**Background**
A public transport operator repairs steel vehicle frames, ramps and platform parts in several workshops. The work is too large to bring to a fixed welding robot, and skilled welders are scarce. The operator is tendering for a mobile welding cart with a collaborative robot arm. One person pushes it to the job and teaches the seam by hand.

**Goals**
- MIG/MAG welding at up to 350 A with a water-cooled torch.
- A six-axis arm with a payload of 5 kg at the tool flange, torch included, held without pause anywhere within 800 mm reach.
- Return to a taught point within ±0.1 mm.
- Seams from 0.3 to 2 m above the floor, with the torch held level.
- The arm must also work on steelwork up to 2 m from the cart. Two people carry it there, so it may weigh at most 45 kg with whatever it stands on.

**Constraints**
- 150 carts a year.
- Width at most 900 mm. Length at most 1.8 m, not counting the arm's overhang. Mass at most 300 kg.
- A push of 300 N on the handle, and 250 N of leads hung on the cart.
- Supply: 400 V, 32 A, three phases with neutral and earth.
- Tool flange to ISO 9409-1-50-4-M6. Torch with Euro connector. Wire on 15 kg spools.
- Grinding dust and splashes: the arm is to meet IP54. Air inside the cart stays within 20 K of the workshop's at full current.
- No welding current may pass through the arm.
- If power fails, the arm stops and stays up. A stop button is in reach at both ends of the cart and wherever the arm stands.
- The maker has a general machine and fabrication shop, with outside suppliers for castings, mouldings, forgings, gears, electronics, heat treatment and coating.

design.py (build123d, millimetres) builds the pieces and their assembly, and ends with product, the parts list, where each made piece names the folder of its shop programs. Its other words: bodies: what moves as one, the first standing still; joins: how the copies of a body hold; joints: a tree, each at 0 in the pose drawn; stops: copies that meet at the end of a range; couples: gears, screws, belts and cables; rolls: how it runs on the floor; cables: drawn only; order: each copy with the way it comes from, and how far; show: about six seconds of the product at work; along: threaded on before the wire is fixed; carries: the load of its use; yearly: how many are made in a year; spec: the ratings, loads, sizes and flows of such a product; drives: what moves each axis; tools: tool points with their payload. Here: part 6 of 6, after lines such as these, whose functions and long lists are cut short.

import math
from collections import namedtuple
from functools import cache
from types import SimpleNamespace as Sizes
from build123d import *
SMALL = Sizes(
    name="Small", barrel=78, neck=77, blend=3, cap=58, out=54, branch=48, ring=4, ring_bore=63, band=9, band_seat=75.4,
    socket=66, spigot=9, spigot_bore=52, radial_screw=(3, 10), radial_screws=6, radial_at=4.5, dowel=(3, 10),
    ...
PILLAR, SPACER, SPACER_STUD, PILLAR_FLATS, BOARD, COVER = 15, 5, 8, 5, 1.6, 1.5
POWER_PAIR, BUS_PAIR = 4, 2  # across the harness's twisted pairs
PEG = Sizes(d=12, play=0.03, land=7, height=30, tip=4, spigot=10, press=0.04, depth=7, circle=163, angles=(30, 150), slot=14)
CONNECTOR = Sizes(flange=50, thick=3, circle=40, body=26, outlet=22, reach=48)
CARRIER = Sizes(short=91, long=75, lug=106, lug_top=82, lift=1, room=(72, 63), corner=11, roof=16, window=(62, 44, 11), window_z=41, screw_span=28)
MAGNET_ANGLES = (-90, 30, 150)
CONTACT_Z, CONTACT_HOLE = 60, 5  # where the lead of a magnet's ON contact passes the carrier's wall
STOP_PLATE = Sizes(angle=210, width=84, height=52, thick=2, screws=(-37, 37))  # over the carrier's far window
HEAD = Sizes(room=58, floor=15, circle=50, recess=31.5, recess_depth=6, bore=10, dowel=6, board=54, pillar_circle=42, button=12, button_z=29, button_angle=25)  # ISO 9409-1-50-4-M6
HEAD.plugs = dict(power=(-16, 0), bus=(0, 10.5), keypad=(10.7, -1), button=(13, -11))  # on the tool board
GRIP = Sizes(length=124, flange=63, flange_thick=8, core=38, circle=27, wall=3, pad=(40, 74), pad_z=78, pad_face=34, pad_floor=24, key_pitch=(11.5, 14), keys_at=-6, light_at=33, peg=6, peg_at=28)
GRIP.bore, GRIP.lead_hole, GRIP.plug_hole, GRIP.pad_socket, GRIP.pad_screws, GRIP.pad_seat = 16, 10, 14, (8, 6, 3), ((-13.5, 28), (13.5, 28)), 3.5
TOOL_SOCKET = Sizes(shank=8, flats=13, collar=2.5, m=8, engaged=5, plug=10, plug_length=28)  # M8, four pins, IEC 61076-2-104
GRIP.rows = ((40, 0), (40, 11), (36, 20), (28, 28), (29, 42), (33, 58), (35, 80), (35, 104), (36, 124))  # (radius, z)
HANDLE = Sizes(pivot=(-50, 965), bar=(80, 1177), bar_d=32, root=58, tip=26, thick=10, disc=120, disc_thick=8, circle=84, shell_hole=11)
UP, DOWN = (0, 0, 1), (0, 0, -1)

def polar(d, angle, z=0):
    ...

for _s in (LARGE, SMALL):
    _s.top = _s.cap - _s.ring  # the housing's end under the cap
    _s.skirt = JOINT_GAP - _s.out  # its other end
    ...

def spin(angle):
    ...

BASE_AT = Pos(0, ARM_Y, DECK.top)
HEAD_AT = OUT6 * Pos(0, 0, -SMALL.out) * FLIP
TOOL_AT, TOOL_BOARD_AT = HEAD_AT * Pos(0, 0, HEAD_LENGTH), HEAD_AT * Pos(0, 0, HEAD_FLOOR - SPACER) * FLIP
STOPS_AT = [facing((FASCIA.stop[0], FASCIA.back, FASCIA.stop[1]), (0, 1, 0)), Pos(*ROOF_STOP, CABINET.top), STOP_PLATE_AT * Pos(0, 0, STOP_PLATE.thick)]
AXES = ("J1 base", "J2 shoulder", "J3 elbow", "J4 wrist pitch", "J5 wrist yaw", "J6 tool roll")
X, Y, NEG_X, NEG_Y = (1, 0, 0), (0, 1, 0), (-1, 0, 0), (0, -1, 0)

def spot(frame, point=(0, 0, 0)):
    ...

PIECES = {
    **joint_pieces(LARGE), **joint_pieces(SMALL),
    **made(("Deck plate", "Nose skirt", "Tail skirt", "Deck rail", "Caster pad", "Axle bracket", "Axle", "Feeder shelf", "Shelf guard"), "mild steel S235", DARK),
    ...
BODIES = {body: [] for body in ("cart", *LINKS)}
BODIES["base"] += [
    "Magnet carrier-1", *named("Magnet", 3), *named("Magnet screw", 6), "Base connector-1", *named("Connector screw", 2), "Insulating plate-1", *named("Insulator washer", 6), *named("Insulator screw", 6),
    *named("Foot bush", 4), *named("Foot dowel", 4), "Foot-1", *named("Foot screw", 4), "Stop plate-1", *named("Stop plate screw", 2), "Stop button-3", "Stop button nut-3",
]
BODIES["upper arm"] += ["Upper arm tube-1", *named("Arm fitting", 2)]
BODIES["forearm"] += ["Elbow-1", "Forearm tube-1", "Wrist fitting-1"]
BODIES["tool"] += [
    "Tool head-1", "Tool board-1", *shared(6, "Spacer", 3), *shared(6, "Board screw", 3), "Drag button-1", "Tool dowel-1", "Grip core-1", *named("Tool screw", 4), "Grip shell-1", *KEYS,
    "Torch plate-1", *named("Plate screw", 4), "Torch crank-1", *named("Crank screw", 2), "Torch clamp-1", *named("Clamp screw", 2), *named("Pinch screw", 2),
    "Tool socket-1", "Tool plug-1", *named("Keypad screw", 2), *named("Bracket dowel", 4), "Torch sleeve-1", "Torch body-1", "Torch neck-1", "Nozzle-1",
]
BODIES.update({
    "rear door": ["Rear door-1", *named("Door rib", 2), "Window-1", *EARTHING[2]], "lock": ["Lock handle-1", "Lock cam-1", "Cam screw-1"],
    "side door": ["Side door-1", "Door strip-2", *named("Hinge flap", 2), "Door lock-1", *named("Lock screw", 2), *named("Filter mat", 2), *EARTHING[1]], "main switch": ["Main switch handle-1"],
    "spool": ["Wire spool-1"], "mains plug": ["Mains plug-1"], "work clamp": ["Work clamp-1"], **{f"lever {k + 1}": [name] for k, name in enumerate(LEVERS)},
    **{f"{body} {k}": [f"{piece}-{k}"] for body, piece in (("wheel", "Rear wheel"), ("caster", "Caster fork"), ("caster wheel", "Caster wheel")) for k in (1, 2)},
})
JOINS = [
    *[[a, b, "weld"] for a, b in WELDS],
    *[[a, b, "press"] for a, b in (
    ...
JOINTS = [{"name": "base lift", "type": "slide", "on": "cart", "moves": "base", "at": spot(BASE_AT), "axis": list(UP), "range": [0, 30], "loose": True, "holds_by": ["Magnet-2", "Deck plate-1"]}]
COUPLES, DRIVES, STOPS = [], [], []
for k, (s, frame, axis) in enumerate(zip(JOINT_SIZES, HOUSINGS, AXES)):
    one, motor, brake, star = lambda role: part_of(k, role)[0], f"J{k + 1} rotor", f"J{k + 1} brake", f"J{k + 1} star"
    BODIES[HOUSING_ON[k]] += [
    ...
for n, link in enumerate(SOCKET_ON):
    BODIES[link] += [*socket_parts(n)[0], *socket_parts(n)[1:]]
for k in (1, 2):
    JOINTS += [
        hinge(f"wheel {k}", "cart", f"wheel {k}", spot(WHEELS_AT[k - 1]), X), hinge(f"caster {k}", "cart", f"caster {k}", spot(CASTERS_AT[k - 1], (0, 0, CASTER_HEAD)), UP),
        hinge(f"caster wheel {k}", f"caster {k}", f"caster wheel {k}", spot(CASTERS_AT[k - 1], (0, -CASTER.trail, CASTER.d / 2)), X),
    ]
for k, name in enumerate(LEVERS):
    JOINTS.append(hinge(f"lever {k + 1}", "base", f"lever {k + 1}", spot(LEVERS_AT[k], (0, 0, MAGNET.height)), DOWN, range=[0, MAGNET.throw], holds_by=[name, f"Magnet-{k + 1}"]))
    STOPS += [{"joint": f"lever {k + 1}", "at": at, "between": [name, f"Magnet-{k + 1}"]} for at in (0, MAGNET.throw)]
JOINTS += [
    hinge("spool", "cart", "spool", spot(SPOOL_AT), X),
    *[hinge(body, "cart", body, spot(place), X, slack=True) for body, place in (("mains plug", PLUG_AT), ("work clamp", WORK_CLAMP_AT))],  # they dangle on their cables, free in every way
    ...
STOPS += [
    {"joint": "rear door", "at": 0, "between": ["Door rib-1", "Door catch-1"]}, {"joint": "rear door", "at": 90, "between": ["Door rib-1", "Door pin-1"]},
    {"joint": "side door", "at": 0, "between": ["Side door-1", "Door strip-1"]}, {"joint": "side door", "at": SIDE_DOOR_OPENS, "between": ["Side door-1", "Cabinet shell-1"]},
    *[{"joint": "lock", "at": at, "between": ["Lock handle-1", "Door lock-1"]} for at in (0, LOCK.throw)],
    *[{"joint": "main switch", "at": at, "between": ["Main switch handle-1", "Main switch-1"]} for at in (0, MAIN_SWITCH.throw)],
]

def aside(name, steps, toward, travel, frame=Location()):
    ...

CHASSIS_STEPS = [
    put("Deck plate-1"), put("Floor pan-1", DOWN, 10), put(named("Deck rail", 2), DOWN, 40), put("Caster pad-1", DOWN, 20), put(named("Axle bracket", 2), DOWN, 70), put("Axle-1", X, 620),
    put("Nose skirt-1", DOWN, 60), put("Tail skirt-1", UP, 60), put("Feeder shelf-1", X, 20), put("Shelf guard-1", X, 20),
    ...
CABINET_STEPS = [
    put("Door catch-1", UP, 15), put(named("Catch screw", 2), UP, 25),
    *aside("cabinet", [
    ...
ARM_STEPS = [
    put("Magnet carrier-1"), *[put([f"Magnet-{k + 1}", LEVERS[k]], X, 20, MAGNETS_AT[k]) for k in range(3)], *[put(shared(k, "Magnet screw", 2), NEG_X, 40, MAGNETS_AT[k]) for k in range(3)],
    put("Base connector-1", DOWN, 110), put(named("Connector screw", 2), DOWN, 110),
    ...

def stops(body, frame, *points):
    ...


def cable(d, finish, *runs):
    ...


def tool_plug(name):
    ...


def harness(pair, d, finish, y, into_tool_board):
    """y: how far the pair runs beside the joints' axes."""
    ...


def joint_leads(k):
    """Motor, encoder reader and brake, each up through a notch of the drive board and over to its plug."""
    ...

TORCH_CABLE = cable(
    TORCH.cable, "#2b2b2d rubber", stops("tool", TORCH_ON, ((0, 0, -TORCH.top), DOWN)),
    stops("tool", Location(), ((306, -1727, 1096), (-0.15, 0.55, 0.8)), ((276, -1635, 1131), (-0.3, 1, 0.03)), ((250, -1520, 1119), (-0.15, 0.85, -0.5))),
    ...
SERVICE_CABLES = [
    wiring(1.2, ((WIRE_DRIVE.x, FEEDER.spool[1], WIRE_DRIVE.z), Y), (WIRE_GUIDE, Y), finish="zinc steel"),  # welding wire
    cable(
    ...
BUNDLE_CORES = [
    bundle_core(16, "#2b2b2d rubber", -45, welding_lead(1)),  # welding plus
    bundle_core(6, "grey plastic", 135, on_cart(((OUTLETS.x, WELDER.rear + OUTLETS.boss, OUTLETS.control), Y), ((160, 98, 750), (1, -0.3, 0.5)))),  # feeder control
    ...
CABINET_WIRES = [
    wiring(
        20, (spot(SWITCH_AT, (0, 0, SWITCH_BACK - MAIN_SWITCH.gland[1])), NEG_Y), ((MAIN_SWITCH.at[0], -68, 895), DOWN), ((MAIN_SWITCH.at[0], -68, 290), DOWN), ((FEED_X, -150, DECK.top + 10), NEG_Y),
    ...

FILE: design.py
BASE_WIRES = [
    *[cable(1.5, "yellow plastic", stops("base", BASE_AT * spin(a), ((CARRIER.short, y, CONTACT_Z), NEG_X), ((CONNECTOR.body / 2, y, CONTACT_Z), NEG_X))) for a in MAGNET_ANGLES for y in (-1, 1)],  # ON contacts
    cable(5, "yellow plastic", stops("base", STOPS_AT[2], ((0, 0, -45), DOWN), ((0, 0, CONNECTOR.body / 2 - CARRIER.long - STOP_PLATE.thick), DOWN))),  # stop button
]
TOOL_WIRES = [
    cable(2.5, "black plastic", stops("tool", TOOL_BOARD_AT, (tool_plug("keypad"), NEG_X)), stops("tool", TOOL_AT, ((0, 0, -HEAD.recess_depth - TOOL_SOCKET.shank), UP))),
    cable(2.5, "black plastic", stops("tool", TOOL_AT, ((0, 0, TOOL_SOCKET.plug_length), UP), ((0, 0, GRIP.pad_z - 10), UP), ((10, 0, GRIP.pad_z), X), ((GRIP.pad_floor - GRIP.pad_socket[2], 0, GRIP.pad_z), X))),
    *[
        cable(1.2, "black plastic", stops("tool", HEAD_AT, (polar(SMALL.barrel - 14, a, HEAD.button_z), polar(-2, a))), stops("tool", TOOL_BOARD_AT, (polar(HEAD.board - 2, -a, BOARD / 2), UP), (tool_plug("button"), NEG_X)))
        for a in (HEAD.button_angle - 2, HEAD.button_angle + 2)
    ],
]
CABLES = [
    *harness("power", POWER_PAIR, "red plastic", 1.2, NEG_X), *harness("bus", BUS_PAIR, "blue plastic", -2.2, Y), *[lead for k in range(6) for lead in joint_leads(k)],
    *TOOL_WIRES, *BASE_WIRES, TORCH_CABLE, *SERVICE_CABLES, *BUNDLE_CORES, *CABINET_WIRES,
]

# A straight fillet weld in front of the cart: approach, arc start, three points on the seam, lift off and home. (J1 to J6, spool, seconds)
WELD_PASS = (
    ((1, 1, 7, -14, -6, -15), 0, 0.8), ((1, 4, 24, -33, -6, -15), 0, 0.5), ((-8, -2, 32, -35, -13, -18), 70, 1), ((-17, -2, 36, -39, -22, -10), 140, 1),
    ((-25, 6, 35, -46, -32, 5), 210, 1), ((-25, -1, 22, -26, -32, 5), 210, 0.5), ((0, 0, 0, 0, 0, 0), 210, 1.2),
)

product = {
    "name": "Mobile cobot welding cart",
    "yearly": 150,
    "pieces": PIECES,
    "bodies": BODIES,
    "joins": JOINS,
    "joints": JOINTS,
    "stops": STOPS,
    "couples": COUPLES,
    "drives": DRIVES,
    # J2 holds 5 kg without pause out to 680 mm, and grip and torch out to 820; further out, and on J4 and J5 with the full load, it draws on peak torque and the controller limits the time.
    "tools": [{"on": "Tool head-1", "at": spot(TOOL_AT), "payload_kg": 5}],  # the rating at the flange; grip and torch take 2.3 kg of it
    "rolls": {"along": list(NEG_Y), "wheels": [[f"{joint} {k}", f"{piece}-{k}"] for joint, piece in (("wheel", "Rear wheel"), ("caster wheel", "Caster wheel")) for k in (1, 2)]},
    # Supply rails:
    #   400 V 32 A, three phases, neutral and earth: mains plug, main switch in the fascia, breakers in the switchgear; from there through a contactor to the welding source (22 A), and to the cooler (1 A).
    #   230 V 5 A, one phase and neutral: switchgear to the power box.
    #   48 V 15 A: power box (21 A at most), contactor and 15 A breaker, controller, base connector, then the red pair (FEP, 1.5 mm2, XT30 plugs throughout) from drive board to drive board,
    #     and a 1.25 A fuse on the tool board. A motor draws its peak current only at low speed, where the bridge steps it down: the controller plans each move so that all six take under 15 A together.
    #     Each length of harness is threaded bare through its output tube and gets its plug under the open cap.
    #   24 V 3 A: the controller's logic supply, for router, fans and safety relay. Each drive board makes its own 12 V and 3.3 V, and the tool board 24 V 1.5 A.
    #   Welding current, 350 A at 32 V, from the two plugs on the source's rear: plus in the black bundle (with gas, water and feeder control) to the feeder,
    #     and on through Euro plug and torch cable; minus by the work lead.
    # Each motor hangs on the bridge of its own drive board (black lead; 16 A peak in J1 to J3, 6 A in J4 to J6), and both encoders on its 3.3 V reader input (white).
    # Each brake's 12 V coil hangs on that board's switched 48 V output (yellow): 0.67 A for 0.1 s draws the pin, while the motor eases the star off it; then a duty of 1 in 6 holds it with 0.9 W.
    # The blue CAN pair runs beside the red pair to the tool board, which reads the drag button and, through the M8 socket in the flange, the keypad (RS485, with a TVS array at its plug).
    # The stop buttons in the fascia, on the roof and on the arm's base, and the three magnets' ON contacts (yellow), lie in the safety relay's loop. When it opens, the welder's contactor drops at once
    # and the drives brake into the controller's chopper; after 1 s the other contactor drops the 48 V and the brake pins fall in (stop category 1). If the mains fail, the stars' clutches stop the arm.
    # The controller feeds the fans (black), the router for the wireless tablet and the welding source's fieldbus (blue).
    # Green-yellow wires run from the switchgear's earth terminal to chassis, shell, side door, rear door and fascia. The main switch's terminals lie in an insulating box.
    # Gas passes from the coupling through the bundle to the feeder's valve, and through the torch cable to the nozzle;
    # water from the cooler (blue) the same way to the torch's neck, and back (red). Bundle and torch cable are each drawn as one cable
    # Air enters only by the filter mats of the two side walls and the door, passes welding source and cooler into the room behind the baffle, and is blown out under the deck (500 m3/h, 15 K).
    "cables": CABLES,
    "order": [*CHASSIS_STEPS, *CABINET_STEPS, *aside("arm", ARM_STEPS, UP, PEG.height + 5)],
    "show": [{"move": {**dict(zip(AXES, angles)), "spool": wire}, "seconds": seconds, "steady": seconds == 1} for angles, wire, seconds in WELD_PASS],
    "carries": [{"on": ["Hanger tube-1"], "newtons": 250}, {"on": ["Feeder shelf-1"], "newtons": 300}, {"on": ["Roof plate-1"], "newtons": 400}],
    "spec": {
        "grams": 230000,
        "volts": 400, "watts": 15000, "mates": [["Tool head-1", "PCD 50"], ["Foot-1", "PCD 132"]],
        "loads": [{"on": "Push bar-1", "newtons": 300, "way": list(NEG_Y), "at": [0, *HANDLE.bar]}],
    },
}
